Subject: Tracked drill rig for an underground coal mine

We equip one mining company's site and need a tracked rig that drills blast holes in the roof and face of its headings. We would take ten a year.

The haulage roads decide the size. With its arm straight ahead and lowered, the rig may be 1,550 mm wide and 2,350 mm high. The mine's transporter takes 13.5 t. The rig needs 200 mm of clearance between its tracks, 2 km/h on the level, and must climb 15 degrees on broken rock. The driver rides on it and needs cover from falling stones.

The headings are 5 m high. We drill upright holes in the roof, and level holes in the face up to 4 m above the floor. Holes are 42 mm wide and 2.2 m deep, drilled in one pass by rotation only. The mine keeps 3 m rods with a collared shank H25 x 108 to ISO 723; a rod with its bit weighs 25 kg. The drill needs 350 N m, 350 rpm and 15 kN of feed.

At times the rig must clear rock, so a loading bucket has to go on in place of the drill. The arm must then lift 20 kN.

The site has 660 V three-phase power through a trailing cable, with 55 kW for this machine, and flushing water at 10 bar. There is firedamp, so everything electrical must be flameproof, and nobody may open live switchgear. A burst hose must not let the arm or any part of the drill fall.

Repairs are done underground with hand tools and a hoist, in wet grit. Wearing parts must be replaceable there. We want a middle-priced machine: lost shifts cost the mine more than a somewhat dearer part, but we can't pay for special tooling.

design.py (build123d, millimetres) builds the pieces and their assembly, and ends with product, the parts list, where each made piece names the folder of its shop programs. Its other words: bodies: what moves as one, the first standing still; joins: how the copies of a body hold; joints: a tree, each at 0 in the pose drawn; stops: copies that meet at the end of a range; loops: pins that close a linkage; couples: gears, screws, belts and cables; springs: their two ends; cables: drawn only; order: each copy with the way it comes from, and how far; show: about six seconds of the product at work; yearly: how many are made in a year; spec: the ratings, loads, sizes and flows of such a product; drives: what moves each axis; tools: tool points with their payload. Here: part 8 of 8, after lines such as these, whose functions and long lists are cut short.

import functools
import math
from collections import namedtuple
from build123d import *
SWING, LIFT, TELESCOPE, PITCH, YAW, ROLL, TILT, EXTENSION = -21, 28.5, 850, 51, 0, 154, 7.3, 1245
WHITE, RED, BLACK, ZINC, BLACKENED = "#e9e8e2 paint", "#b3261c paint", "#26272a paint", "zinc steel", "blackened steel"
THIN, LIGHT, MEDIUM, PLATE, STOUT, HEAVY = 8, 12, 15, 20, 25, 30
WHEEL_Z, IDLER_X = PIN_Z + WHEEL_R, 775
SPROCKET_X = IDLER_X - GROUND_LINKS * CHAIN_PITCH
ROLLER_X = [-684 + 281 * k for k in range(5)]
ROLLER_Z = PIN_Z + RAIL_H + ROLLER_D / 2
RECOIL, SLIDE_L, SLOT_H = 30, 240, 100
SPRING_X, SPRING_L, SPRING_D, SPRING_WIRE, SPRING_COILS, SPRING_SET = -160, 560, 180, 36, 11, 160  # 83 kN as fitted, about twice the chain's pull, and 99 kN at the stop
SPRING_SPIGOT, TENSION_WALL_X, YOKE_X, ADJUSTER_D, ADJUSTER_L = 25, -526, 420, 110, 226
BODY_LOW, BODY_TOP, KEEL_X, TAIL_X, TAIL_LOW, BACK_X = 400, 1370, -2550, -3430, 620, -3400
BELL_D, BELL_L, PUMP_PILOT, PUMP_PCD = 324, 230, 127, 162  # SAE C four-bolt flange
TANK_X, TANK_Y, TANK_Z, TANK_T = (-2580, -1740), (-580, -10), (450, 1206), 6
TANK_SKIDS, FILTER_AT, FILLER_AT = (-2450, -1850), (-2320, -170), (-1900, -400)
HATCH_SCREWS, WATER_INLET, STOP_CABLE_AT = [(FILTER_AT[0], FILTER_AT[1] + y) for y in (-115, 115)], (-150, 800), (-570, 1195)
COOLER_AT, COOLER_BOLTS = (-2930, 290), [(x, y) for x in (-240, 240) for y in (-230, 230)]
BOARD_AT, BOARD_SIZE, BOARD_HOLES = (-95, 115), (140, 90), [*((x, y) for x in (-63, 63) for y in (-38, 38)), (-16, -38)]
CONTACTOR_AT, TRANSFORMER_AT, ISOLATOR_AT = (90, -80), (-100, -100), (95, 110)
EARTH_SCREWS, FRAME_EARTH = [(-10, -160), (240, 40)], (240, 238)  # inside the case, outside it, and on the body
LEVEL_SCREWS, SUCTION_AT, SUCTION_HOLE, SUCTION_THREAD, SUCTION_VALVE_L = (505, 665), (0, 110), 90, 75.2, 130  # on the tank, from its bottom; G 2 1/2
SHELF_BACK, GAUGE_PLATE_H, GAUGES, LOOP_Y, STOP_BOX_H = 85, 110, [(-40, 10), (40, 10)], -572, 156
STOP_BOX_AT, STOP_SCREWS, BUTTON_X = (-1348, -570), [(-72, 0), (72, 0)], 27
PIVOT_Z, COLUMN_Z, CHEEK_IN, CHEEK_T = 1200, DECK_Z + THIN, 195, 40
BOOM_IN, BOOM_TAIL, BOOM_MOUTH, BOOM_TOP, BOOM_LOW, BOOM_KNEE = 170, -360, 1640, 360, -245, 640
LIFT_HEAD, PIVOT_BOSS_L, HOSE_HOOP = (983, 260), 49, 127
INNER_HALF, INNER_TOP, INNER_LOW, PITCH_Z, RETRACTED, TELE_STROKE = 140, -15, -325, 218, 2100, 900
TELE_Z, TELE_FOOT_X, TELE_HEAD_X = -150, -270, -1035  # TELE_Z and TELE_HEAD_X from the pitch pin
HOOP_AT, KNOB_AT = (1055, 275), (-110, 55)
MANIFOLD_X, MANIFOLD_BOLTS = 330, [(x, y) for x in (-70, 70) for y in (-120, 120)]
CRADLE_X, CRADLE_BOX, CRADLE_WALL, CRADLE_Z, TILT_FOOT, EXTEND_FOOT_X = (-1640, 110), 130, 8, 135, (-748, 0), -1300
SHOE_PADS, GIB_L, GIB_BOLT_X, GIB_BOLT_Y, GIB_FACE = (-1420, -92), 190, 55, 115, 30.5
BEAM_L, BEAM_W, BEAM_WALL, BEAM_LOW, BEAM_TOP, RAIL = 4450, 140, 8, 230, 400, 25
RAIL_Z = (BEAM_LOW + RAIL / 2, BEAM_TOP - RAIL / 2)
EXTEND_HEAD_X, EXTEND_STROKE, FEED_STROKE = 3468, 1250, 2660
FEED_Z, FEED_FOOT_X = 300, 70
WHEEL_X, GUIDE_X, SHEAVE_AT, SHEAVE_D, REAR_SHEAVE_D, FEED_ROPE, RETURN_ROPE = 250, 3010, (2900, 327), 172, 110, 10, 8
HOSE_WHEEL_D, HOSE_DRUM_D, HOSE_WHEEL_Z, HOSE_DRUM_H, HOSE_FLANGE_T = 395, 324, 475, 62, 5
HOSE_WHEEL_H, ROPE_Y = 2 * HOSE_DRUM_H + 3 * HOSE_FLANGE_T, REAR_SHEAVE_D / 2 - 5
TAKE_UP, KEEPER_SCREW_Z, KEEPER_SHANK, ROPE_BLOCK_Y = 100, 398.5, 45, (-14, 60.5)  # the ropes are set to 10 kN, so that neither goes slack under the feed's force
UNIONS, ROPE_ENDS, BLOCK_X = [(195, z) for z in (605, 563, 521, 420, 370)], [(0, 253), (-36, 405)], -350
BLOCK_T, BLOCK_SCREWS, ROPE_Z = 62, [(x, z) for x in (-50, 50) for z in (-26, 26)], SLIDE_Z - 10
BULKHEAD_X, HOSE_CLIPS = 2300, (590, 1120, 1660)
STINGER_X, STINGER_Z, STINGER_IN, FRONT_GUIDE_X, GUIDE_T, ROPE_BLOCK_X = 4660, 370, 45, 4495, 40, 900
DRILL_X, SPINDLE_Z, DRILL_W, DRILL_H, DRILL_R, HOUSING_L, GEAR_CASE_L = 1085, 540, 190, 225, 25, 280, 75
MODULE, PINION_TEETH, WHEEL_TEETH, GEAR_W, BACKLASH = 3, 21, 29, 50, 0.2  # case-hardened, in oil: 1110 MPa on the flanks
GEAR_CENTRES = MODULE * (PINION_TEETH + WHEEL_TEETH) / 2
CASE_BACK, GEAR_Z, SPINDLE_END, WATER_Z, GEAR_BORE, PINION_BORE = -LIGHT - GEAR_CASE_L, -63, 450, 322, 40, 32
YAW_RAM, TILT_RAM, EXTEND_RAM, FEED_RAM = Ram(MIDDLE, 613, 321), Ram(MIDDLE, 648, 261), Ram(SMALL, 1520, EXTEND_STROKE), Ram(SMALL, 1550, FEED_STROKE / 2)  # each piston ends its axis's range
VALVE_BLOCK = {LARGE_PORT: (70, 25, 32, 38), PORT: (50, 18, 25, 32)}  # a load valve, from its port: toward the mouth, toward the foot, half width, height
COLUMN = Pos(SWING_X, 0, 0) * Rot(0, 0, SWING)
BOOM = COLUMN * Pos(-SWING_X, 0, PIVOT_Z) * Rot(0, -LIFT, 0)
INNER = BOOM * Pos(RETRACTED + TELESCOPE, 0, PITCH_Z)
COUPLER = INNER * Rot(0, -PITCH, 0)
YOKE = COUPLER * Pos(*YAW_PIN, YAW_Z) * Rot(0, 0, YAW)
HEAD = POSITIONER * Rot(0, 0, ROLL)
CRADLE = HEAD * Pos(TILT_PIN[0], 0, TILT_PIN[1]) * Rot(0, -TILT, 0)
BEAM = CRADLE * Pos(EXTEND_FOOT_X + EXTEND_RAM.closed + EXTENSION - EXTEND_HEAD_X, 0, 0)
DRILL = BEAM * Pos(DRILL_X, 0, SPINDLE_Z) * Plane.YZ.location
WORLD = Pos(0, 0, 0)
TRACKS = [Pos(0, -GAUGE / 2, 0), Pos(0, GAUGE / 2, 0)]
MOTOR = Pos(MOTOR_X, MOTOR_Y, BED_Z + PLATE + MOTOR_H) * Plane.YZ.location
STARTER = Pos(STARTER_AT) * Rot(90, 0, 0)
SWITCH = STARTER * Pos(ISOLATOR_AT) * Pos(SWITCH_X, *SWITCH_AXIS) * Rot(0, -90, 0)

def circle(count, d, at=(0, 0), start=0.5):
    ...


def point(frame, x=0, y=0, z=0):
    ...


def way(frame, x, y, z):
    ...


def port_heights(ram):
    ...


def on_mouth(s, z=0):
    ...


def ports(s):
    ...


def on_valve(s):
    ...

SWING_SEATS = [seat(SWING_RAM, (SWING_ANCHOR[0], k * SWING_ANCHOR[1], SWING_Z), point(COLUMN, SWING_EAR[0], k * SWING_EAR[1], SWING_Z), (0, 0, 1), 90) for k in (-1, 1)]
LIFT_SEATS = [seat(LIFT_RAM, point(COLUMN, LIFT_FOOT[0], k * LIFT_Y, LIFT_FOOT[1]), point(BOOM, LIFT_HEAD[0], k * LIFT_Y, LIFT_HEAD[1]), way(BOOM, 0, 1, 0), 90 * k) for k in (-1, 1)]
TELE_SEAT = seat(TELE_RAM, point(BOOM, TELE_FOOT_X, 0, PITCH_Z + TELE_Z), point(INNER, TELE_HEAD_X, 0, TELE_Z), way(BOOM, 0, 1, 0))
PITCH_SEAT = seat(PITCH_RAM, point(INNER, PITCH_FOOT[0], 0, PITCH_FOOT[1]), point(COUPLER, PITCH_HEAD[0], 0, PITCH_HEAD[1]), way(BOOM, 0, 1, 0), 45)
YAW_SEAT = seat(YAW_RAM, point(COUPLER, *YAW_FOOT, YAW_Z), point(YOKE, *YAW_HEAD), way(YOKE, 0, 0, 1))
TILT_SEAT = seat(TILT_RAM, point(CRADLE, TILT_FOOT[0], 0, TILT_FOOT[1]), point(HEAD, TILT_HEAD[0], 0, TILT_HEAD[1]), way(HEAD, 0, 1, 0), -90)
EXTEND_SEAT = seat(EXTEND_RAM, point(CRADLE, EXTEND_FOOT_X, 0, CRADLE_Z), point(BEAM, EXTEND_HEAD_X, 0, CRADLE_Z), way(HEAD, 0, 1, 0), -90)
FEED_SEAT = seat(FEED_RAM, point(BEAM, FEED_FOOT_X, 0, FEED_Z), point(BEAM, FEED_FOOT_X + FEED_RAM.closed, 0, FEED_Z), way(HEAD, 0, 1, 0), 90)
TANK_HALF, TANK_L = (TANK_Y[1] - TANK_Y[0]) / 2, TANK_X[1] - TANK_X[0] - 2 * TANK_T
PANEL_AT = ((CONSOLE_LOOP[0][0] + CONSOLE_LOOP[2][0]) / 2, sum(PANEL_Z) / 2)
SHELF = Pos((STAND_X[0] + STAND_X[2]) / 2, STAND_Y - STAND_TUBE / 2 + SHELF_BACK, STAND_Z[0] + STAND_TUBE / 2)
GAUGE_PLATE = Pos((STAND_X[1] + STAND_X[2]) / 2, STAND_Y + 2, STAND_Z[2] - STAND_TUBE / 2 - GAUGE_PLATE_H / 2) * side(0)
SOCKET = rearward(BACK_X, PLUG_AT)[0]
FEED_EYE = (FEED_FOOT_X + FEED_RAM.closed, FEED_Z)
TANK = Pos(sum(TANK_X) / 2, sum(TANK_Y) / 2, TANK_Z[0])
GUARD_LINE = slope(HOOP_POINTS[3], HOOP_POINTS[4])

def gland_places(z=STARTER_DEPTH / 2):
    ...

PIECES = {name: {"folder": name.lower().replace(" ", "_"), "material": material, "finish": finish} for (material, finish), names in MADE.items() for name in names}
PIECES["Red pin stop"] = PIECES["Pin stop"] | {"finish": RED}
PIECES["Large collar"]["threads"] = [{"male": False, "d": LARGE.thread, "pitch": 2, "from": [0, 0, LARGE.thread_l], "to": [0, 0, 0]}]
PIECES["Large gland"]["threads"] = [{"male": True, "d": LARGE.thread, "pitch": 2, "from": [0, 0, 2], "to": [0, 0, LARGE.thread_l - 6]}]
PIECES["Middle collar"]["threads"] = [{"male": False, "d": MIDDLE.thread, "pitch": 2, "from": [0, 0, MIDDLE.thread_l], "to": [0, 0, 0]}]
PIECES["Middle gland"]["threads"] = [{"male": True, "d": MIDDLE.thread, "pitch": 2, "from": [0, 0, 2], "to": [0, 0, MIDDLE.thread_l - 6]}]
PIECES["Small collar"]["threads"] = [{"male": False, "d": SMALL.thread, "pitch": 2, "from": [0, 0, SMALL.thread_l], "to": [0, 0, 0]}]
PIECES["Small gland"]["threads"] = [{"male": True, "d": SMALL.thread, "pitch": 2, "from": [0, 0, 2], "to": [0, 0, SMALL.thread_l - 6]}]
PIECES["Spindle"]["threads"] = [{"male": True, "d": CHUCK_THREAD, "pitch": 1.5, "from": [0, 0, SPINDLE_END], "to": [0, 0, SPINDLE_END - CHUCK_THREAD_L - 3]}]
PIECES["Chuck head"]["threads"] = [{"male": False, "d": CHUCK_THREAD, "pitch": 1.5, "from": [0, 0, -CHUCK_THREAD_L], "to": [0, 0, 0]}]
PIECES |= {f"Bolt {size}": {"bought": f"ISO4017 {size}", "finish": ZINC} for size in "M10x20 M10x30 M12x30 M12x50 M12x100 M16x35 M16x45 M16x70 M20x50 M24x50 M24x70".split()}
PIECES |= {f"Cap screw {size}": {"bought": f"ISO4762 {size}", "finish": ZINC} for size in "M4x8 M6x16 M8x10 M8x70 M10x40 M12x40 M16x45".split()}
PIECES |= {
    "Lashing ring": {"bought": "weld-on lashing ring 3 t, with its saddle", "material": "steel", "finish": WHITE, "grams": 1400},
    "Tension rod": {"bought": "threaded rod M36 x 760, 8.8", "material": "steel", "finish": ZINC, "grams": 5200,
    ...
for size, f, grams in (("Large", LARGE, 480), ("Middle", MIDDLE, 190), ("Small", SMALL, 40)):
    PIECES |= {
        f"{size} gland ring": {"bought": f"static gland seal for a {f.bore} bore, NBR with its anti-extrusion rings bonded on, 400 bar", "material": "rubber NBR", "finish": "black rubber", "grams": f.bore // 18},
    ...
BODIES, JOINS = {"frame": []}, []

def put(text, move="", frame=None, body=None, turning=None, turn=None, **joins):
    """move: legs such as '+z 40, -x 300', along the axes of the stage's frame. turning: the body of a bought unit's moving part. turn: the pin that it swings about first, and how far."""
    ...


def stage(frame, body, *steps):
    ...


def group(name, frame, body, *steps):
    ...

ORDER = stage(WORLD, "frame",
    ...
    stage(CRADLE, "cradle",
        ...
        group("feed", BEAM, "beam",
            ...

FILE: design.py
            put("Rail-2", "+y 10", weld="Beam-1"),
            put("Rail-3", "-y 10", weld="Beam-1"),
            put("Rail-4", "+y 10", weld="Beam-1"),
            put("Beam flange-1", "-x 10", weld="Beam-1; Rail-1..4"),
            put("Beam flange-2", "+x 10", weld="Beam-1; Rail-1..4"),
            put("Extension lug-1,2", "-z 10", weld="Beam-1"),
            put("Pin boss-3", "-y 60", weld="Beam-1"),
            put("Pin boss-4", "+y 60", weld="Beam-1"),
            put("Hose bulkhead-1", "+y 40", weld="Beam-1"),
            put("Hose clip-1..3", "+y 10", weld="Beam-1"),
            put("Hose union-2..6", "-x 70"),
            put("Nut M22-2..6", "+x 60"),
            group("rope anchor", BEAM, "beam",
                put("Rope terminal-1"),
                put("Nut M16-13", "-x 60")),
            put("@rope anchor", "+x 40, +z 190"),
            put("Nut M16-14", "-x 40"),
            group("traveller", BEAM, "traveller",
                put("Wheel slide-1"),
                put("Traveller bar-1,2", "-z 10", weld="Wheel slide-1"),
                put("Rope guard-1", "-z 10", weld="Wheel slide-1"),
                put("Traveller spine-1", "-z 130", weld="Traveller bar-1,2"),
                put("Guide slide-1", "+z 10", weld="Traveller bar-1,2"),
                put("Middle guide-1", "+z 10", weld="Guide slide-1"),
                put("Wheel axle-1", "+z 60", weld="Wheel slide-1"),
                put("Guide jaw-1", "+z 120"),
                put("Bolt M12x50-1,2", "-x 60"),
                put("Latch screw-1", "-y 100"),
                group("front sheave", BEAM, "front sheave",
                    put("Front sheave-1"),
                    put("Bush 30-3", "-y 60", press="Front sheave-1")),
                put("@front sheave", "+x 10"),
                put("Traveller pin-1", "-y 70"),
                put("Angled nipple-3", "-y 20"),
                put("Pin cap 30-2", "+y 10"),
                put("Bolt M10x20-38", "+y 40"),
                group("rear sheave", BEAM, "rear sheave",
                    put("Rear sheave-1"),
                    put("Short bush 40-1", "+z 40", press="Rear sheave-1")),
                put("@rear sheave", "-z 40"),
                put("Pin cap 40-19", "-z 10"),
                put("Bolt M10x20-39", "-z 40"),
                group("feed cylinder", FEED_SEAT.foot, "beam",
                    put("Feed tube-1"),
                    put("Small base-2", "-z 30", weld="Feed tube-1"),
                    put("Small collar-2", "+z 30", weld="Feed tube-1"),
                    put("Small eye-3", "-z 40", weld="Small base-2"),
                    put("Port-7", "+y 20", weld="Feed tube-1"),
                    put("Port-8", "+y 30", weld="Feed tube-1; Small collar-2"),
                    put("Bush 30-4", "-y 60", press="Small eye-3"),
                    group("feed rod", FEED_SEAT.foot, "traveller",
                        put("Feed rod-1"),
                        put("Small eye-4", "+z 40", weld="Feed rod-1"),
                        put("Bush 30-5", "-y 60", press="Small eye-4"),
                        group("feed gland", FEED_SEAT.foot, "beam",
                            put("Small gland-2"),
                            put("Small rod seal-2", "+z 50"),
                            put("Small wiper-2", "+z 20"),
                            put("Small gland ring-2", "-z 50")),
                        put("@feed gland", "-z 1420"),
                        group("feed piston", FEED_SEAT.foot, "traveller",
                            put("Small piston-2"),
                            put("Small piston ring-2", "+z 20"),
                            put("Small piston seal-2", "+z 40")),
                        put("@feed piston", "-z 40"),
                        put("Small piston bolt-2", "-z 110")),
                    put("@feed rod", "+z 1430")),
                put("@feed cylinder", "-z 90"),
                put("Traveller pin-2", "-y 70"),
                put("Pin cap 30-3", "+y 10"),
                put("Bolt M10x20-40", "+y 40")),
            put("@traveller", "+z 170"),
            put("Tube pin-2", "-y 180"),
            put("Grease nipple-41", "-y 30"),
            put("Pin cap 30-4", "+y 20"),
            put("Bolt M10x20-41", "+y 40"),
            put("Feed steady-1,2", "+x 150, +z 200"),
            put("Angled nipple-4", "-y 7, +z 150", body="traveller"),
            put("Bolt M10x20-42", "-y 40"),
            put("Bolt M10x20-43", "+y 40"),
            stage(BEAM, "traveller",
                group("traveller gib 1", BEAM, "traveller",
                    put("Gib-1"),
                    put("Gib liner-1", "+y 40", glue="Gib-1")),
                put("@traveller gib 1", "-y 80"),
                group("traveller gib 2", BEAM, "traveller",
                    put("Gib-2"),
                    put("Gib liner-2", "-y 40", glue="Gib-2")),
                put("@traveller gib 2", "+y 80"),
                group("traveller gib 3", BEAM, "traveller",
                    put("Gib-3"),
                    put("Gib liner-3", "+y 40", glue="Gib-3")),
                put("@traveller gib 3", "-y 70"),
                group("traveller gib 4", BEAM, "traveller",
                    put("Gib-4"),
                    put("Gib liner-4", "-y 40", glue="Gib-4")),
                put("@traveller gib 4", "+y 80"),
                put("Bolt M12x50-3..10", "+z 60"),
                group("hose wheel", BEAM, "hose wheel",
                    put("Hose wheel hub-1"),
                    put("Hose wheel flange-1", "-z 20", weld="Hose wheel hub-1"),
                    put("Hose wheel drum-1", "+z 150", weld="Hose wheel flange-1"),
                    put("Hose wheel flange-2", "+z 90", weld="Hose wheel hub-1; Hose wheel drum-1"),
                    put("Hose wheel drum-2", "+z 80", weld="Hose wheel flange-2"),
                    put("Hose wheel flange-3", "+z 20", weld="Hose wheel hub-1; Hose wheel drum-2"),
                    put("Bush 40-33", "-z 60", press="Hose wheel hub-1"),
                    put("Bush 40-34", "+z 60", press="Hose wheel hub-1")),
                put("@hose wheel", "+z 150"),
                put("Pin cap 40-20", "+z 10"),
                put("Bolt M10x20-44", "+z 40")),
            stage(BEAM, "carriage",
                group("carriage", BEAM, "carriage",
                    put("Carriage-1"),
                    put("Rope block-1", "-z 10", weld="Carriage-1"),
                    put("Feed rope stop-1", "-x 10"),
                    put("Return rope stop-1", "+x 10"),
                    put("Cap screw M8x70-5", "-y 90")),
                put("@carriage", "+z 40"),
                group("carriage gib 1", BEAM, "carriage",
                    put("Gib-5"),
                    put("Gib liner-5", "+y 40", glue="Gib-5")),
                put("@carriage gib 1", "-y 80"),
                group("carriage gib 2", BEAM, "carriage",
                    put("Gib-6"),
                    put("Gib liner-6", "-y 40", glue="Gib-6")),
                put("@carriage gib 2", "+y 80"),
                group("carriage gib 3", BEAM, "carriage",
                    put("Gib-7"),
                    put("Gib liner-7", "+y 40", glue="Gib-7")),
                put("@carriage gib 3", "-y 80"),
                group("carriage gib 4", BEAM, "carriage",
                    put("Gib-8"),
                    put("Gib liner-8", "-y 40", glue="Gib-8")),
                put("@carriage gib 4", "+y 80"),
                put("Bolt M12x50-11..18", "+z 70"),
                group("drill", BEAM, "carriage",
                    put("Drill housing-1"),
                    put("Drill foot-1", "-y 10", weld="Drill housing-1"),
                    put("Drill foot-2", "+y 10", weld="Drill housing-1"),
                    put("Drill foot-3", "-y 10", weld="Drill housing-1"),
                    put("Drill foot-4", "+y 10", weld="Drill housing-1"),
                    group("spindle", BEAM, "spindle",
                        put("Spindle-1"),
                        put("Bearing cone-1", "-x 100", press="Spindle-1"),
                        put("Bearing cone-2", "+x 220", press="Spindle-1"),
                        put("Wheel key-1", "+y 30")),
                    put("@spindle", "+x 360"),
                    put("Bearing cup-1", "-x 90", press="Drill housing-1"),
                    put("Bearing cup-2", "+x 210", press="Drill housing-1"),
                    put("Dowel 12x45-1,2", "-x 30", press="Drill housing-1"),
                    put("Bearing plate-1", "-x 80"),
                    put("Drill wheel-1", "-x 60", body="spindle"),
                    put("Pin cap 40-21", "-x 10", body="spindle"),
                    put("Bolt M10x20-45", "-x 40", body="spindle"),
                    put("Gear case-1", "-x 80"),
                    put("Bolt M12x100-1..4", "-x 130"),
                    put("Oil plug-1", "-y 30"),
                    put("Oil plug-2", "+y 30"),
                    group("drill motor", BEAM, "carriage",
                        put("Drill motor-1; Drill motor shaft-1", turning="pinion"),
                        put("Drill pinion-1", "+x 60", body="pinion", press="Drill motor shaft-1")),
                    put("@drill motor", "-x 90"),
                    put("Cap screw M12x40-55", "-x 60, -y 40"),
                    put("Cap screw M12x40-56", "-x 60, +y 40"),
                    put("Bearing shim-1", "+x 200"),
                    group("drill nose", BEAM, "carriage",
                        put("Drill nose-1"),
                        put("Port-9", "-y 40", weld="Drill nose-1"),
                        put("Spindle seal-1", "-x 30", press="Drill nose-1"),
                        put("Spindle seal-2", "+x 110", press="Drill nose-1"),
                        put("Front seal-1", "+x 20", press="Drill nose-1"),
                        put("Seal cover-1", "+x 10"),
                        put("Cap screw M6x16-8..11", "+x 30")),
                    put("@drill nose", "+x 200"),
                    put("Cap screw M10x40-1..6", "+x 80"),
                    put("Shank seal-1", "+x 130", body="spindle", press="Spindle-1"),
                    put("Chuck head-1", "+x 40", body="spindle"),
                    put("Dowel 12x45-3,4", "+z 70", body="spindle"),
                    put("Keeper ring-1", "+x 40", body="spindle")),
                put("@drill", "+z 10"),
                put("Bolt M16x70-29..32", "+z 90")),
            put("Return rope stop-2", "+x 10"),
            put("End plate-1", "-x 40"),
            put("Bolt M12x50-19..22", "-x 60"),
            group("stinger", BEAM, "beam",
                put("Stinger base-1"),
                put("Stinger side-1,2", "+x 10", weld="Stinger base-1"),
                put("Front guide-1", "-x 90", weld="Stinger side-1,2"),
                put("Stinger plate-1", "+x 10", weld="Stinger side-1,2"),
                put("Guide jaw-2", "+z 120"),
                put("Bolt M12x50-23,24", "-x 60"),
                put("Latch screw-2", "-y 100"),
                put("Stinger pad-1", "+x 30")),
            put("@stinger", "+x 50"),
            put("Bolt M12x30-39,41", "+x 60"),
            put("Bolt M12x30-40", "+x 40, +z 10"),
            put("Bolt M12x30-42", "+x 40, +y 10")),
        put("@feed", "+z 300"),
        group("cradle gib 1", CRADLE, "cradle",
            put("Gib-9"),
            put("Gib liner-9", "-y 40", glue="Gib-9")),
        put("@cradle gib 1", "+y 80"),
        group("cradle gib 2", CRADLE, "cradle",
            put("Gib-10"),
            put("Gib liner-10", "+y 40", glue="Gib-10")),
        put("@cradle gib 2", "-y 80"),
        group("cradle gib 3", CRADLE, "cradle",
            put("Gib-11"),
            put("Gib liner-11", "-y 40", glue="Gib-11")),
        put("@cradle gib 3", "+y 80"),
        group("cradle gib 4", CRADLE, "cradle",
            put("Gib-12"),
            put("Gib liner-12", "+y 40", glue="Gib-12")),
        put("@cradle gib 4", "-y 80"),
        group("cradle gib 5", CRADLE, "cradle",
            put("Gib-13"),
            put("Gib liner-13", "-y 40", glue="Gib-13")),
        put("@cradle gib 5", "+y 80"),
        group("cradle gib 6", CRADLE, "cradle",
            put("Gib-14"),
            put("Gib liner-14", "+y 40", glue="Gib-14")),
        put("@cradle gib 6", "-y 80"),
        group("cradle gib 7", CRADLE, "cradle",
            put("Gib-15"),
            put("Gib liner-15", "-y 40", glue="Gib-15")),
        put("@cradle gib 7", "+y 80"),
        group("cradle gib 8", CRADLE, "cradle",
            put("Gib-16"),
            put("Gib liner-16", "+y 40", glue="Gib-16")),
        put("@cradle gib 8", "-y 80"),
        put("Bolt M12x50-25..33,35,36", "-z 80"),
        put("Bolt M12x50-34,37..40", "-z 60, +x 10")),
    stage(BEAM, "beam",
        put("Small fork pin-1", "-y 100"),
        put("Grease nipple-42", "-y 20"),
        put("Pin cap 30-5", "+y 10"),
        put("Bolt M10x20-46", "+y 40")),
    stage(WORLD, "frame",
        put("Seat-1", "+z 10"),
        put("Cap screw M12x40-57..60", "+z 70"),
        put("Stop station-1; Stop button-1; Start button-1", "+z 10"),
        put("Bolt M10x30-25,26", "+z 60"),
        group("console", WORLD, "frame",
            put("Console top-1"),
            put("Console bracket-1", "-z 10", weld="Console top-1"),
            put("Console loop-1", "+z 10", weld="Console top-1"),
            put("Console panel-1", "-y 30", weld="Console loop-1"),
            put("Hose shield-1", "-y 30", weld="Console loop-1; Console panel-1"),
            put("Boom valve bank-1", "+y 20"),
            put("Bolt M10x20-47..50", "-y 50")),
        put("@console", "-y 10"),
        put("Bolt M12x30-43..48", "-y 40"),
        put("Drill valve bank-1", "+y 20, +z 1110"),
        put("Bolt M10x20-51,52", "-z 40, +y 10"),
        put("Bolt M10x20-53,54", "-z 40, +x 1840"),
        put("Pressure gauge-1,2", "+y 60, +z 830"),
        put("Nut M12-3,4", "-y 110"),
        group("canopy", WORLD, "frame",
            put("Canopy hoop-1"),
            put("Canopy bar-1,2", "+y 10", weld="Canopy hoop-1"),
            put("Guard bar-1,2", "+y 10", weld="Canopy hoop-1"),
            put("Canopy hoop-2", "+y 10", weld="Canopy bar-1,2; Guard bar-1,2"),
            put("Bolt M12x100-5,6", "-y 100"),
            put("Bolt M12x100-7,8", "+y 100"),
            put("Canopy roof-1", "+z 30", weld="Canopy bar-1,2"),
            stage(GUARD_LINE, "frame",
                put("Guard slat-1..12", "+z 60", weld="Guard bar-1,2"))),
        put("@canopy", "+z 1520"),
        put("Bolt M12x100-9,10", "-y 110"),
        put("Bolt M12x100-11,12", "+y 110"),
        put("Nut M12-5", "+y 20, +z 10"),
        put("Nut M12-6", "+y 20, +x 10"),
        put("Nut M12-7,8", "-y 20, +x 10")),
)

SWING_RANGE, LIFT_RANGE, PITCH_RANGE, YAW_RANGE, ROLL_RANGE, TILT_RANGE = (-22, 22), (-14, 40), (-22, 55), (-20.1, 20), (-180, 180), (0, 85)
X, Y, Z, RIGHT = (1, 0, 0), (0, 1, 0), (0, 0, 1), (0, -1, 0)
SIDES = ("right", "left")


def joint(kind, name, on, moves, frame, axis, span=None, pose=0, at=(0, 0, 0)):
    return {"name": name, "type": kind, "on": on, "moves": moves, "at": point(frame, *at), "axis": way(frame, *axis), **({"range": [round(v - pose, 2) for v in span]} if span else {})}


# name: seat, the body that carries its foot, the body that its rod is pinned to
RAMS = {**{f"{hand} swing": (s, "frame", "column") for hand, s in zip(SIDES, SWING_SEATS)}, **{f"{hand} lift": (s, "column", "boom") for hand, s in zip(SIDES, LIFT_SEATS)},
        "pitch": (PITCH_SEAT, "inner boom", "coupler"), "yaw": (YAW_SEAT, "coupler", "yoke"), "tilt": (TILT_SEAT, "cradle", "head")}
JOINTS = [
    *(joint("hinge", f"{hand} track", "frame", f"{hand} sprocket", track, Y, at=(SPROCKET_X, 0, WHEEL_Z)) for hand, track in zip(SIDES, TRACKS)),
    *(joint("slide", f"{hand} recoil", "frame", f"{hand} idler yoke", track, X, (-RECOIL, 0), at=(IDLER_X, 0, WHEEL_Z)) for hand, track in zip(SIDES, TRACKS)),
    *(joint("hinge", f"{hand} idler", f"{hand} idler yoke", f"{hand} idler", track, Y, at=(IDLER_X, 0, WHEEL_Z)) for hand, track in zip(SIDES, TRACKS)),
    *(joint("hinge", f"{hand} roller {k}", "frame", f"{hand} roller {k}", track, Y, at=(x, 0, ROLLER_Z)) for hand, track in zip(SIDES, TRACKS) for k, x in enumerate(ROLLER_X, 1)),
    joint("hinge", "pump", "frame", "pump shaft", MOTOR, Z),
    {**joint("hinge", "isolator", "frame", "isolator handle", SWITCH, Z, (0, 90)), "holds_by": ["Isolator-1", "Isolator hub-1"]},
    joint("hinge", "swing", "frame", "column", COLUMN, Z, SWING_RANGE, SWING, (0, 0, COLUMN_Z)),
    joint("hinge", "lift", "column", "boom", BOOM, RIGHT, LIFT_RANGE, LIFT),
    joint("slide", "telescope", "boom", "inner boom", INNER, X, (0, TELE_STROKE), TELESCOPE, (-TELESCOPE - 900, 0, TELE_Z)),
    joint("hinge", "pitch", "inner boom", "coupler", COUPLER, RIGHT, PITCH_RANGE, PITCH),
    joint("hinge", "yaw", "coupler", "yoke", YOKE, Z, YAW_RANGE, YAW),
    joint("hinge", "roll", "yoke", "head", HEAD, Z, ROLL_RANGE, ROLL),
    joint("hinge", "tilt", "head", "cradle", CRADLE, RIGHT, TILT_RANGE, TILT),
    joint("slide", "extension", "cradle", "beam", CRADLE, X, (0, EXTEND_STROKE), EXTENSION, (sum(SHOE_PADS) / 2, 0, RAIL_Z[0])),
    joint("slide", "feed", "beam", "carriage", BEAM, X, (0, FEED_STROKE), at=(DRILL_X, 0, RAIL_Z[1])),
    joint("slide", "traveller", "beam", "traveller", BEAM, X, (0, FEED_RAM.stroke), at=(FEED_EYE[0], 0, RAIL_Z[1])),
    joint("hinge", "front sheave", "traveller", "front sheave", BEAM, Y, at=(SHEAVE_AT[0], 0, SHEAVE_AT[1])),
    joint("hinge", "rear sheave", "traveller", "rear sheave", BEAM, Z, at=(WHEEL_X, 0, BEAM_TOP)),
    joint("hinge", "hose wheel", "traveller", "hose wheel", BEAM, Z, at=(WHEEL_X, 0, HOSE_WHEEL_Z)),
    joint("hinge", "spindle", "carriage", "spindle", DRILL, Z),
    joint("hinge", "pinion", "carriage", "pinion", DRILL, Z, at=(0, GEAR_CENTRES, GEAR_Z)),
    *(joint("hinge", f"{name} barrel", on, f"{name} barrel", s.foot, Y, (-45, 45)) for name, (s, on, _) in RAMS.items()),
    *(joint("slide", f"{name} rod", f"{name} barrel", f"{name} rod", on_mouth(s), Z, (0, s.ram.stroke), s.out) for name, (s, _, _) in RAMS.items()),
]


def on(body, frame, *points):
    return [(body, Vector(point(frame, *p))) for p in points]


def fixed(*points):
    return on("frame", WORLD, *points)


def onto(body, s, k, reach=60):
    """The last stretch to port k of a cylinder: 0 at its base, 1 at its mouth."""
    top = s.ram.family.port.height
    return on(body, ports(s)[k], (0, 0, top + reach), (0, 0, top))


def onto_valve(body, s, k, end=0, reach=60):
    """The last stretch to inlet k of a cylinder's load valve: on its top, or on its end toward the foot (1) or the mouth (-1)."""
    ahead, behind, half, height = VALVE_BLOCK[s.ram.family.port]
    x, y = (10 - ahead, behind, -ahead)[end], (2 * k - 1) * (half - 11)
    return on(body, on_valve(s), *([(x + end * reach, y, height / 2), (x, y, height / 2)] if end else [(x, y, height + reach), (x, y, height - 6)]))


def valve_pipe(body, s):
    """The steel pipe from a load valve to the port at the cylinder's mouth."""
    port = s.ram.family.port
    ahead, _, _, height = VALVE_BLOCK[port]
    a, b = port_heights(s.ram)
    run = [(-ahead, 0, height / 2), (a - b + 90, 0, height / 2), (a - b + 35, 0, 36), (a - b + 6, 0, 24), (a - b, 0, 0)]
    return hose(port.throat + 3, on(body, on_valve(s), *run), finish=ZINC)


def hose(d, *runs, finish="black rubber"):
    spots = [spot for run in runs for spot in run]
    chords = [(b - a).normalized() for (_, a), (_, b) in zip(spots, spots[1:])]
    ways = [(a + b).normalized() for a, b in zip(chords[:1] + chords, chords + chords[-1:])]
    return {"d": d, "finish": finish, "through": [[body, [round(v, 1) for v in at], [round(v, 4) for v in along]] for (body, at), along in zip(spots, ways)]}


def boom_valve(section, k):
    x, y = PANEL_AT[0] - 110 + 44 * section, -526 + 26 * k
    return fixed((x, y, PANEL_AT[1] - 75), (x, y, PANEL_AT[1] - 135))


def drill_valve(k):
    return on("frame", SHELF, *[(-110 + 44 * (k // 2), y, 60 + 40 * (k % 2)) for y in (70, 130)])


def wrap(k=None):
    """Up the column in the spiral wrap, to the manifold."""
    u, v = (0, 0) if k is None else [*circle(12, 70), (-12, 0), (12, 0)][k]
    return on("column", COLUMN, (-262, -410 + v, 1060 + u), (-95 - 0.7 * u, -410 + v, 1125 + 0.7 * u), (-37 - u, -410 + v, 1283), (-95 - u, -385 + v, 1500))


def to_manifold(k):
    """Four hoses to its rear face, ten in two rows to its right face."""
    if k < 4:
        return on("boom", BOOM, (MANIFOLD_X - 150 + 22 * k, -290, 490), (MANIFOLD_X - 150 + 18 * k, -135, 500), (MANIFOLD_X - 100, -75 + 22 * k, 435), (MANIFOLD_X - 50, -70 + 20 * k, 420))
    x, z = MANIFOLD_X - 36 + 19 * ((k - 4) // 2), 398 + 24 * (k % 2)
    return on("boom", BOOM, (x + 10, -290, z + 30), (x, -190, z + 12), (x, -100, z))


def along_boom(hand, k):
    """From the manifold through a hoop; hand: -1 right, 1 left."""
    u, v = [*circle(7, 66)[:4], (-9, 0), (9, 0), *circle(7, 66)[4:]][k]
    return on("boom", BOOM, (MANIFOLD_X + 50, hand * (90 - 12 * k), 408), (MANIFOLD_X + 150, hand * (130 - 12 * k), 410), (811, hand * 250 + u, 418 + v), (HOOP_AT[0] + 20, hand * HOOP_AT[1] + u, BOOM_TOP + HOSE_HOOP / 2 + v))


def to_cradle(k, *loop):
    return [*along_boom(-1, k), *on("boom", BOOM, *loop), *on("coupler", COUPLER, (-40 - 12 * k, -470 - 14 * k, -576), (312, -520, -807 - 18 * k), (760, -520, -945 - 22 * k))]


def round_wheel(z):
    r = HOSE_DRUM_D / 2 + 14
    return on("traveller", BEAM, (WHEEL_X + 80, r, z), *[(WHEEL_X - r * math.sin(a), r * math.cos(a), z) for a in (k * math.pi / 6 for k in range(7))], (WHEEL_X + 80, -r, z))


def union(k, end):
    """end: 1 at the union's front, -1 at its back."""
    return on("beam", BEAM, *[(BULKHEAD_X + end * x, *UNIONS[k]) for x in (55, 125)])


GLAND_PLACES = [STARTER * at for at in gland_places()]
RED_CORE, BLUE_CORE, EARTH_CORE = "red plastic", "blue plastic", "green plastic"
FEED_ROPE_R = (SHEAVE_D - 18 + FEED_ROPE) / 2
LIFT_BIGHT = [(-860, -240, 960), (-800, -200, 880), (-700, -200, 830), (-490, -210, 820)]  # slack behind the right swing cylinder, which the swing to the left takes up
TILT_BIGHTS = [[(-340, -275, -215), (-580, -215, -40)], [(-360, -255, -180), (-600, -195, -5)]]  # slack beside the tilt cylinder, which the roll takes up at full reach
CARRY_OVER_Y, CARRY_OVER = -535, [(-835, 1185), (-960, 1085), (-1120, 1080), (-1245, 1150), (-1285, 1255), (-1240, 1340)]  # in a loop under the boom valve bank, outside its hoses
# Supply rails. The cores of a sheathed cable and the pilot lines are drawn as one, and the hoses without their end fittings
#   660 V, 3-phase, 60 A (380 A at starting), fused at the mine's feeder: trailing cable 3 x 25 + earth + pilot, plug, isolator 125 A, vacuum contactor 160 A with overload relay,
#   cable 3 x 16 + earth, pump motor. The earth cores meet on a lug in the starter's case, and a strap joins the case to the body.
#   24 V DC, 4 A, from the control supply, fused at 1 A on the control board: J1 supply, J2 stop button, J3 oil level and temperature switch, J4 pilot core, J6 start button,
#   J5 contactor coil (0.42 A). Opening J2, J3 or J4 drops relay K1 and the contactor, until the start button is pressed again; the pump stops, the brakes close,
#   and the closed spools, counterbalance valves and load checks hold the cylinders.
#   Oil, 200 bar: pump section 1 (50 l/min) to the boom valve bank (both tracks, swing, lift, telescope, pitch), section 2 (70 l/min) to the drill valve bank
#   (yaw at 110 bar, roll, tilt, and through the selector block extension, feed and rotation), section 3 (11 l/min, 120 bar) to the cooler's fan.
#   What the drill bank doesn't use is carried over to the boom bank: 120 l/min for travel. With every section at its relief the pump takes 321 of the motor's 356 N m.
#   Both banks return through cooler and filter. Swing, lift, telescope, pitch, yaw and tilt have their load valves on the cylinder, with a steel pipe to the rod side, and roll on its motor.
#   Water, 10 bar: from the union at the tail through the cock on the drill valve bank and the selector block to the drill's nose.
#   There are no encoders: the driver works by sight and by the two gauges.
CABLES = [
    hose(44, on("frame", SOCKET, (0, 0, 450), (0, 0, 520)), fixed((-4085, -400, 690), (-4261, -400, 454), (-4509, -400, 205), (-4850, -420, 40), (-5100, -750, 23), (-5070, -1145, 23))),
    hose(26, on("frame", SOCKET, (0, 0, 0), (0, 0, -70)), on("frame", GLAND_PLACES[0], (0, 0, 100), (0, 0, 55), (0, 0, -15)), on("frame", STARTER, (-100, -70, 185), (30, 50, 220), (ISOLATOR_AT[0] - 40, ISOLATOR_AT[1], 148))),
    *(hose(9, on("frame", STARTER, (ISOLATOR_AT[0] + x, ISOLATOR_AT[1] - 20, 148), (ISOLATOR_AT[0] + x, ISOLATOR_AT[1] - 30, 200), (CONTACTOR_AT[0] + x, 10, 240), (CONTACTOR_AT[0] + x, CONTACTOR_AT[1] + 30, 225),
                 (CONTACTOR_AT[0] + x, CONTACTOR_AT[1] + 20, 188))) for x in (-40, 0, 40)),
    hose(26, on("frame", STARTER, (CONTACTOR_AT[0] - 40, CONTACTOR_AT[1] - 20, 188), (CONTACTOR_AT[0] - 55, CONTACTOR_AT[1] - 15, 225), (-40, -20, 235), (-110, 30, 165)), on("frame", GLAND_PLACES[1], (0, 0, -25), (0, 0, 55), (0, 0, 90)),
         fixed((-3275, -320, 1020), (-3250, -150, 980), (-3080, -20, 910), (-2960, 10, 895), (-2885, 10, 895))),
    hose(6, on("frame", STARTER, (ISOLATOR_AT[0] - 40, ISOLATOR_AT[1] - 30, 148), (20, 40, 185), (TRANSFORMER_AT[0] + 45, TRANSFORMER_AT[1] + 40, 175), (TRANSFORMER_AT[0] + 40, TRANSFORMER_AT[1] + 20, 138))),
    *(hose(3, on("frame", STARTER, (TRANSFORMER_AT[0] + x, TRANSFORMER_AT[1] + 25, 138), (TRANSFORMER_AT[0] + x, TRANSFORMER_AT[1] + 50, 160), (BOARD_AT[0] + pad, -10, 70), (BOARD_AT[0] + pad, 45, 26), (BOARD_AT[0] + pad, BOARD_AT[1] - 42, 21)),
           finish=colour) for x, pad, colour in ((-40, -52, RED_CORE), (0, -47, BLUE_CORE))),
    *(hose(3, on("frame", STARTER, (BOARD_AT[0] + pad, BOARD_AT[1] - 42, 21), (BOARD_AT[0] + pad, 45, 26), (-50, y + 60, 50), (-5, y, 70), (CONTACTOR_AT[0] - 70, y, 70)), finish=colour)
      for pad, y, colour in ((-36, -60, RED_CORE), (-31, -50, BLUE_CORE))),
    hose(5, on("frame", STARTER, (BOARD_AT[0] + 49, BOARD_AT[1] - 42, 21), (BOARD_AT[0] + 49, 40, 30), (-75, -5, 130), (-115, -55, 180), (-160, -78, 152)), on("frame", GLAND_PLACES[0], (0, 10, -10))),
    hose(5, on("frame", STARTER, (BOARD_AT[0] + 1, BOARD_AT[1] - 42, 21), (BOARD_AT[0] + 1, 35, 40), (20, 20, 90), (150, 20, 135), (176, -30, 147)), on("frame", GLAND_PLACES[2], (5, 8, -25), (5, 8, 0))),
    *(hose(8, on("frame", STARTER, (EARTH_SCREWS[0][0], EARTH_SCREWS[0][1] + 34, 5), (-10, -95, 20 + 10 * k), (-10, -70 + 15 * k, 120), *run), on("frame", GLAND_PLACES[k], (0, -8, -25), (0, -8, -10)), finish=EARTH_CORE)
      for k, run in enumerate(([(-40, -70, 200), (-120, -85, 185)], [(-30, -20, 185), (-110, 25, 160)]))),
    hose(8, on("frame", STARTER, (EARTH_SCREWS[1][0], EARTH_SCREWS[1][1] + 34, 5), (232, 110, 12), (218, 195, 16), (175, 222, 12), (170, 240, -6), (FRAME_EARTH[0] - 34, FRAME_EARTH[1], -15)), finish=EARTH_CORE),
    *(hose(9, on("frame", STARTER, (BOARD_AT[0] + pad, BOARD_AT[1] - 42, 22), (BOARD_AT[0] + pad, 35, 30), (30, 10 + k * 10, 80), (150, 10 + k * 10, 125), (176, -40 + k * 10, 135 + k * 6)),
           on("frame", GLAND_PLACES[2], (k * 5, 0, -25), (k * 5, 0, 5), (k * 5, 0, 60)), fixed((-2600, -450 + k * 12, 930), (-2602, -560, 1080 + k * 15), (-2580, -602, 1150 + k * 15), (-2500, -603, 1190 + k * 15)), fixed(*run))
      for pad, k, run in ((33, -1, [(-2220, -603, 1200), (-2115, -595, 1175), (-2105, -590, 1137)]),
                          (17, 1, [(-1800, -603, 1190), (-1660, -572, 1195), *((x, *STOP_CABLE_AT) for x in (-1610, -1585, -1555, -1530)), (-1470, -565, 1000), (-1450, -570, 900), (STOP_BOX_AT[0] - 58, STOP_BOX_AT[1], 880)]))),
    # Suction, pressure and return
    hose(76, on("frame", TANK, *[(SUCTION_AT[0], TANK_HALF + SUCTION_VALVE_L + y, SUCTION_AT[1]) for y in (25, 70)]), fixed((-2140, 285, 650), (-2125, 300, 790))),
    hose(30, on("frame", MOTOR, (-65, 0, BELL_L + 125), (-140, 0, BELL_L + 125)), fixed((-1980, 70, 885), (-1720, 50, 880), (-1650, -120, 870), (-1560, -225, 865), (-1440, -325, 870), (-1290, -380, 960), (-1270, -470, 1250), (-1240, -520, 1390), (-1163, -520, 1408))),
    hose(30, on("frame", MOTOR, (-65, 0, BELL_L + 235), (-130, 0, BELL_L + 235)), fixed((-1890, 110, 920), (-1720, 90, 925), (-1640, -100, 915), (-1560, -215, 905), (-1430, -305, 900), (-1100, -300, 900), (-860, -300, 1080), (-800, -480, 1270)),
         on("frame", SHELF, (-160, 0, 80))),
    hose(30, on("frame", SHELF, (-160, -40, 60), (-205, -25, 50)), fixed(*((x, CARRY_OVER_Y, z) for x, z in CARRY_OVER), (PANEL_AT[0] - 160, CARRY_OVER_Y, PANEL_AT[1] - 40))),  # the carry-over, to the boom bank's inlet
    hose(34, fixed((PANEL_AT[0] + 160, -520, PANEL_AT[1]), (-790, -520, 1395), (-760, -535, 1345)), on("frame", SHELF, (-160, -20, 125))),  # the boom bank's return, through the drill bank's tank gallery
    hose(40, on("frame", SHELF, (-160, 30, 125)), fixed((-800, -440, 1325), (-900, -295, 1130), (-1100, -300, 950), (-1430, -320, 945), (-1560, -200, 960), (-1660, -40, 1010), (-1850, 90, 1150), (-2400, 120, 1290), (-2590, 120, 1305), (-2670, 120, 1305))),
    hose(40, fixed((-2670, 65, 1300), (-2580, 55, 1295), (-2460, -60, 1280), (FILTER_AT[0] - 55, FILTER_AT[1] + 43, 1270))),
    hose(18, on("frame", MOTOR, (0, 95, BELL_L + 345), (0, 170, BELL_L + 345)), fixed((-2100, 300, 1200), (-2500, 295, 1215), (-2700, 290, 1170), (COOLER_AT[0] + 55, COOLER_AT[1], 1170))),
    hose(18, fixed((COOLER_AT[0], COOLER_AT[1] - 55, 1170), (-2900, 130, 1170), (-2650, 50, 1200), (-2420, 10, 1245), (FILTER_AT[0] - 10, FILTER_AT[1] + 69, 1255))),
    *(hose(14, fixed((SPROCKET_X, k * 170, WHEEL_Z + 50), (SPROCKET_X, k * 60, 470), (-1010, -150 + 8 * k, 700), (-1010, -155 + 8 * k, 830), (-1070, -255, 850 + 8 * k), (-1430, -262, 845 + 8 * k),
                     (-1560, -130 + 10 * k, 830), (-1680, -100 + 20 * k, 835), (TANK_X[1], -100 + 20 * k, 840))) for k in (-1, 1)),  # the travel motors' case drains
    *(hose(6, on("frame", GAUGE_PLATE, (x, y, 24), (x, y - 8, 45), (x, -60, 42), (x, -135, 30), (x - 10, -175, 16), (x - 12, -180, -1))) for x, y in GAUGES),
    hose(20, fixed((BACK_X + 55, *WATER_INLET), (-3250, -150, 790), (-2800, -120, 700), (-2600, 20, 685), (-2300, 25, 700), (-1750, 30, 790), (-1650, -110, 830), (-1560, -180, 835), (-1430, -290, 868),
                   (-1100, -290, 868), (-840, -300, 1030), (-780, -470, 1220)), on("frame", SHELF, (-160, -10, 40))),
    # Travel, swing and lift
    *(hose(24, boom_valve(n, k), fixed((-1115 + 45 * n, -465 + 35 * k, 1100), (-1110 + 40 * n, -455 + 32 * k, 1005), (-1030 + 30 * n, -310 + 25 * k, 965), (-985 + 40 * n, -190 + 36 * k, 860), (-985 + 40 * n, -185 + 36 * k, 700),
                                       (SPROCKET_X - 30 + 60 * k, (2 * n - 1) * 60, 430), (SPROCKET_X - 30 + 60 * k, (2 * n - 1) * 170, WHEEL_Z + 20))) for n in range(2) for k in range(2)),
    *(hose(18, boom_valve(2, k), fixed((-950, -505 + 27 * k, 1130), (-800, -495 + 45 * k, 1120)), onto_valve("right swing barrel", SWING_SEATS[0], 1 - k)) for k in range(2)),
    *(hose(18, boom_valve(2, k), fixed((-960, -400 + 30 * k, 1160), (-760, -250, 1050 + 20 * k), (-680 + 25 * k, 0, 900), (-700 + 20 * k, 330, 1115 - 35 * k)), onto_valve("left swing barrel", SWING_SEATS[1], k, reach=95 - 35 * k)) for k in range(2)),
    *(hose(18, boom_valve(3, k), fixed((-900, -430 + 30 * k, 1100), *((x, y, z + 20 * k) for x, y, z in LIFT_BIGHT)),
           on("column", COLUMN, (-250, -480, 1000 + 20 * k), (20, -500, 1020 + 20 * k), (200, -530, 1060 + 50 * k)), onto_valve("right lift barrel", LIFT_SEATS[0], k, reach=45)) for k in range(2)),
    *(hose(18, boom_valve(3, k), fixed((-900, -400 + 30 * k, 1130), (-620, -200, 950 - 20 * k)), on("column", COLUMN, (-470, 0, 890 - 20 * k), (-400, 330, 1020 - 20 * k), (0, 480, 1050 - 20 * k), (200, 530, 1110 - 50 * k)),
           onto_valve("left lift barrel", LIFT_SEATS[1], k, reach=45)) for k in range(2)),
    # Up the column to the boom manifold: telescope and pitch; yaw, roll and tilt; pilot lines, water, pressure and return
    hose(96, wrap()),
    *(hose(18, boom_valve(4 + k // 2, k % 2), fixed((-830, -420 + 10 * k, 1150), (-520, -300, 1070 + 15 * k)), wrap(k), to_manifold(k)) for k in range(4)),
    *(hose(18 if k < 12 else 24, drill_valve(k - 4), fixed((-600 + 16 * (k - 4), -290, 1160 + 25 * (k % 2))), wrap(k), to_manifold(k)) for k in range(4, 14)),
    # Telescope, pitch, yaw and roll
    *(hose(18, on("boom", BOOM, (MANIFOLD_X - 50, 20 + 30 * k, 405), (MANIFOLD_X - 140, 20 + 25 * k, 435), (MANIFOLD_X - 205, 15 * hand, 350), (0, 40 * hand, 275), (-180, 90 * hand, 260),
                  (-250, 100 * hand, 170), (-265, 100 * hand, 20), (-255, 60 * hand, -45)), onto_valve("boom", TELE_SEAT, k, 1, 50)) for k, hand in enumerate((-1, 1))),
    *(valve_pipe(body, s) for body, s in (("right swing barrel", SWING_SEATS[0]), ("left swing barrel", SWING_SEATS[1]), ("right lift barrel", LIFT_SEATS[0]), ("left lift barrel", LIFT_SEATS[1]), ("boom", TELE_SEAT), ("pitch barrel", PITCH_SEAT), ("yaw barrel", YAW_SEAT), ("tilt barrel", TILT_SEAT))),
    hose(20, along_boom(-1, 8), on("boom", BOOM, (1461, -265, 385), (1720, -235, 281), (1923, -220, 118), (2150, -220, -97), (2352, -220, -150)), on("inner boom", INNER, (-560, -130, -400), (-470, -40, -375), (-470, 30, -310), (-540, 50, -270)),
         onto_valve("pitch barrel", PITCH_SEAT, 0, -1)),
    hose(20, along_boom(1, 0), on("boom", BOOM, (1461, 280, 370), (1760, 250, 190), (1963, 230, -26), (2152, 230, -178), (2331, 200, -215)), on("inner boom", INNER, (-520, 130, -400), (-450, 100, -350), (-460, 95, -270), (-540, 90, -235)),
         onto_valve("pitch barrel", PITCH_SEAT, 1, -1)),
    hose(20, along_boom(1, 2), on("boom", BOOM, (1260, 360, 250), (1375, 370, -177), (1470, 330, -420), (1698, 300, -645), (2034, 300, -693), (2367, 300, -568), (2706, 300, -244), (2911, 320, 79)), on("coupler", COUPLER, (330, 540, -140)),
         onto_valve("yaw barrel", YAW_SEAT, 1)),
    hose(20, along_boom(1, 6), on("boom", BOOM, (1520, 340, 330), (1814, 320, -6), (1961, 300, -312), (2221, 300, -565), (2512, 300, -591), (2761, 310, -374), (2975, 340, 63)), on("coupler", COUPLER, (370, 590, -100)),
         onto_valve("yaw barrel", YAW_SEAT, 0)),
    *(hose(18, along_boom(-1, 6 + k), on("boom", BOOM, (1500, -345 - 20 * k, 260), (1824, -340 - 20 * k, -43 + 60 * k), (2183, -330 - 20 * k, -112 + 50 * k), (2554, -330 - 20 * k, 12 + 30 * k)),
           on("coupler", COUPLER, (8, -335 - 20 * k, -39), (231, -345, -105 - 22 * k), (434, -330, -164 - 22 * k), (660, -330, -230 - 22 * k)), on("yoke", YOKE, (0, -215, -60 + 22 * k), (80, -155, 50 + 25 * k), (112 + 28 * k, -95, 50 + 5 * k), (120 + 28 * k, -43, 25))) for k in range(2)),
    # Over the module to the cradle: tilt, then pressure, return, pilot lines and water for the selector block
    hose(20, to_cradle(0, (1531, -345, 250), (1877, -335, 72), (2232, -330, -8), (2599, -330, -23), (2942, -340, -51)), on("cradle", CRADLE, *TILT_BIGHTS[0]), onto_valve("tilt barrel", TILT_SEAT, 1)),
    hose(20, to_cradle(1, (1510, -370, 225), (1850, -355, 30), (2200, -350, -90), (2580, -350, -130), (2980, -350, -120)), on("cradle", CRADLE, *TILT_BIGHTS[1]), onto_valve("tilt barrel", TILT_SEAT, 0)),
    *(hose(24 if n < 2 else 16, to_cradle(2 + n, (1491, -395, 197 - 20 * n), (1797, -340 - 22 * n, -37), (2093, -300 - 22 * n, -242), (2415, -300 - 22 * n, -351), (2780, -300 - 22 * n, -334), (3103, -320 - 22 * n, -256)),
           on("cradle", CRADLE, (-560 + 26 * n, -240, -330), (BLOCK_X - 45 + 28 * n, -130, -10), (BLOCK_X - 45 + 28 * n, -110, CRADLE_Z - 40))) for n in range(4)),

    # Extension, feed and drill
    hose(18, on("cradle", CRADLE, (BLOCK_X - 65, -110, 120), (-560, -135, 115), (-786, -140, 46), (-889, -125, -137), (-1019, -110, -232), (-1143, -125, -155), (-1215, -165, 70)), onto("cradle", EXTEND_SEAT, 0, 50)),
    hose(18, on("cradle", CRADLE, (BLOCK_X + 65, -110, 120), (-190, -135, 110), (-20, -175, 120)), onto("cradle", EXTEND_SEAT, 1, 50)),
    *(hose(d, on("cradle", CRADLE, *((BLOCK_X - 56 + 23 * k + dx, y, z) for dx, y, z in ((0, -112, CRADLE_Z + 40), (0, -72, 208), (0, -10, 213), (0, 85, 213), (4, 145, 215), (70, 195, 240 - 6 * k)))),
           on("beam", BEAM, (BULKHEAD_X - 200, 250, 380 - 24 * k), (BULKHEAD_X + 40, 272, UNIONS[k][1] - 150 + 15 * k), (BULKHEAD_X + 195, 245, UNIONS[k][1] - 70)), union(k, 1)[::-1]) for k, d in enumerate((24, 24, 20, 18, 18))),
    *(hose(24, union(k, -1), on("beam", BEAM, (1700, 192, UNIONS[k][1])), round_wheel(592 - 28 * k), on("carriage", BEAM, (720, -168, 610 - 30 * k), (860, -120, 625 - 30 * k), (890, -43, 630 - 30 * k))) for k in range(2)),
    hose(20, union(2, -1), on("beam", BEAM, (1700, 192, UNIONS[2][1])), round_wheel(UNIONS[2][1]), on("carriage", BEAM, (900, -180, SPINDLE_Z), (1320, -190, SPINDLE_Z)), on("carriage", DRILL, (-130, 0, WATER_Z - 8), (-70, 0, WATER_Z))),
    *(hose(18, union(3 + k, -1), on("beam", BEAM, (1900, 100, z), (1750, 90, z), *[(x + 12, 90, z) for x in HOSE_CLIPS[::-1] if x > end], (end + 130, 100, z), (end + 30, 115, FEED_Z)), onto("beam", FEED_SEAT, k, 25))
      for k, z, end in ((0, 332, FEED_FOOT_X + 60), (1, 298, FEED_FOOT_X + 1420))),
    # Wire ropes: one pulls the carriage forward over the front sheave, one back over the rear sheave
    hose(FEED_ROPE, on("beam", BEAM, (TAKE_UP + 15, *ROPE_ENDS[0]), (TAKE_UP + 100, *ROPE_ENDS[0])),
         on("traveller", BEAM, (SHEAVE_AT[0] - 20, 0, SHEAVE_AT[1] - FEED_ROPE_R), *[(SHEAVE_AT[0] + FEED_ROPE_R * math.sin(a), 0, SHEAVE_AT[1] - FEED_ROPE_R * math.cos(a)) for a in (k * math.pi / 8 for k in range(9))],
            (SHEAVE_AT[0] - 20, 0, SHEAVE_AT[1] + FEED_ROPE_R)),
         on("carriage", BEAM, (ROPE_BLOCK_X + 50, 0, ROPE_Z), (ROPE_BLOCK_X - 40, 0, ROPE_Z)), finish="steel"),
    hose(RETURN_ROPE, on("carriage", BEAM, (ROPE_BLOCK_X + STOUT + 32, ROPE_Y, ROPE_Z), (ROPE_BLOCK_X - 50, ROPE_Y, ROPE_Z)),
         on("traveller", BEAM, (WHEEL_X + 70, ROPE_Y, ROPE_ENDS[1][1]), (WHEEL_X + 20, ROPE_Y, ROPE_ENDS[1][1]), *[(WHEEL_X - ROPE_Y * math.sin(a), ROPE_Y * math.cos(a), ROPE_ENDS[1][1]) for a in (k * math.pi / 8 for k in range(9))],
            (WHEEL_X + 20, -ROPE_Y, ROPE_ENDS[1][1])),
         on("beam", BEAM, (BEAM_L - 50, *ROPE_ENDS[1]), (BEAM_L + MEDIUM + 32, *ROPE_ENDS[1])), finish="steel"),
]

product = {
    "name": "Crawler loader with drill module",
    "yearly": 10,
    "pieces": PIECES,
    "bodies": BODIES,
    "joins": [*JOINS, ["Pump shaft-1", "Coupling-1", "press"]],  # coupling and pinion are light press fits with a key; a gib's liner is bonded
    "joints": JOINTS,
    "loops": [{"between": [f"{name} rod", moved], "at": point(s.head), "axis": way(s.head, *Y)} for name, (s, _, moved) in RAMS.items()],
    "couples": [
        *({"follows": f"{hand} idler", "drive": f"{hand} track", "between": [f"Idler tread-{2 * k + 1}", f"Sprocket-{k + 1}"], "belt": f"Track-{k + 1}"} for k, hand in enumerate(SIDES)),
        {"follows": "traveller", "drive": "feed", "ratio": 0.5, "cable": True},  # the feed cylinder moves the traveller, and two wire ropes double its stroke; sheaves and hose wheel roll along
        {"follows": "pinion", "drive": "spindle", "ratio": -WHEEL_TEETH / PINION_TEETH, "between": ["Drill pinion-1", "Drill wheel-1"]},
    ],
    "springs": [{"copy": f"Recoil spring-{k}", "from": ["frame", point(track, SPRING_X, 0, WHEEL_Z)], "to": [f"{hand} idler yoke", point(track, YOKE_X - PLATE, 0, WHEEL_Z)]}
                for k, (hand, track) in enumerate(zip(SIDES, TRACKS), 1)],
    "stops": [
        *({"joint": "isolator", "at": at, "between": ["Interlock cam-1", "Cap screw M8x10-1"]} for at in (0, 90)),
        *({"joint": f"{hand} recoil", "at": 0, "between": [f"Yoke bridge-{k}", f"Tension nut-{k}"]} for k, hand in enumerate(SIDES, 1)),
        *({"joint": f"{hand} recoil", "at": -RECOIL, "between": [f"Yoke slide-{3 * k - 2}", f"Outer track plate-{k}"]} for k, hand in enumerate(SIDES, 1)),
        {"joint": "yaw", "at": YAW_RANGE[0] - YAW, "between": ["Middle piston-1", "Middle gland-1"]},
        {"joint": "telescope", "at": -TELESCOPE, "between": ["Large piston-4", "Large base-4"]},
        {"joint": "telescope", "at": TELE_STROKE - TELESCOPE, "between": ["Large piston-4", "Large gland-4"]},
        {"joint": "extension", "at": -EXTENSION, "between": ["Small piston-1", "Small base-1"]},
        {"joint": "extension", "at": EXTEND_STROKE - EXTENSION, "between": ["Small piston-1", "Small gland-1"]},
        {"joint": "feed", "at": 0, "between": ["Carriage-1", "Wheel slide-1"]},
        {"joint": "feed", "at": FEED_STROKE, "between": ["Carriage-1", "Guide slide-1"]},
        {"joint": "traveller", "at": 0, "between": ["Small piston-2", "Small base-2"]},
        {"joint": "traveller", "at": FEED_RAM.stroke, "between": ["Small piston-2", "Small gland-2"]},
    ],
    # The large cylinders push with 190 kN and pull with 134, the middle ones with 127 and 102 (yaw 70 and 56), the feed's with 37 and 25, the extension's with 20 and 25. For upright holes these two push with 41 and 25.
    # The load valves hold 245 kN m on lift and 21 on tilt; a roof hole at full reach asks 188 with the stinger set, and the worst hole 19.5 of tilt.
    # On a hinge, rated is the torque at the shortest lever (lift and pitch: pushing), peak at the longest. The tracks reach full speed at half their torque.
    # A cylinder's "brake" is its holding valve
    "drives": [
        *({"joint": f"{hand} track", "by": [f"Travel motor-{k + 1}", f"Travel hub-{k + 1}"], "rated": 11000, "peak": 12000, "speed": 135, "brake": True} for k, hand in enumerate(SIDES)),
        {"joint": "pump", "by": ["Pump motor-1", "Motor rotor-1"], "rated": 356, "peak": 780, "speed": 8850},
        {"joint": "swing", "by": ["Swing tube-1", "Swing rod-1"], "rated": 135000, "peak": 155000, "speed": 10, "brake": True},
        {"joint": "lift", "by": ["Lift tube-1", "Lift rod-1"], "rated": 124000, "peak": 152000, "speed": 8, "brake": True},
        {"joint": "telescope", "by": ["Tele tube-1", "Tele rod-1"], "rated": 133000, "peak": 190000, "speed": 150, "brake": True},
        {"joint": "pitch", "by": ["Pitch tube-1", "Pitch rod-1"], "rated": 32000, "peak": 64000, "speed": 25, "brake": True},
        {"joint": "yaw", "by": ["Yaw tube-1", "Yaw rod-1"], "rated": 21500, "peak": 36000, "speed": 15, "brake": True},
        {"joint": "roll", "by": ["Positioner-1", "Positioner shaft-1"], "rated": 16000, "peak": 16000, "speed": 15, "brake": True},
        {"joint": "tilt", "by": ["Tilt tube-1", "Tilt rod-1"], "rated": 11200, "peak": 25000, "speed": 15, "brake": True},
        {"joint": "extension", "by": ["Extend tube-1", "Extend rod-1"], "rated": 20000, "peak": 25000, "speed": 200, "brake": True},
        {"joint": "feed", "by": ["Feed tube-1", "Feed rod-1"], "rated": 17000, "peak": 20300, "speed": 200, "brake": True},
        {"joint": "spindle", "by": ["Drill motor-1", "Drill motor shaft-1"], "rated": 420, "peak": 430, "speed": 2400},
    ],
    "tools": [{"on": "Spindle-1", "at": point(DRILL, z=SPINDLE_END), "payload_kg": 25}],  # a 3 m drill rod with its bit; the boom's rated 20 kN is for the bucket, in the module's place
    "cables": CABLES,
    "order": ORDER,
    "show": [
        {"move": {"isolator": 90, "right track": 120, "left track": 120, "pump": 720, "swing": -SWING, "roll": -ROLL, "telescope": -400, "extension": -500}, "seconds": 1.5},
        {"move": {"lift": 14 - LIFT, "pitch": -9 - PITCH, "tilt": 85 - TILT, "yaw": 6}, "seconds": 2},
        {"move": {"telescope": 0, "extension": 0}, "seconds": 0.8},
        {"move": {"feed": FEED_STROKE, "spindle": 2160}, "seconds": 2.2, "steady": True},
        {"move": {"feed": 0, "spindle": 2880}, "seconds": 1},
    ],
    "spec": {"grams": 12000000, "volts": 660, "watts": 55000,
             "flows": [*({"of": "hydraulic oil", "bar": 200, "in": point(port, z=10), "out": point(port, z=(s.ram.family.bore - s.ram.family.tube) / 2 - 3), "bore": 6}  # all at the full system pressure
                         for s in (*(s for s, _, _ in RAMS.values()), TELE_SEAT, EXTEND_SEAT, FEED_SEAT) for port in ports(s)),
                       {"of": "water", "bar": 10, "in": point(DRILL, -66, 0, WATER_Z), "out": point(DRILL, z=SPINDLE_END - 3), "bore": 6}]},
}
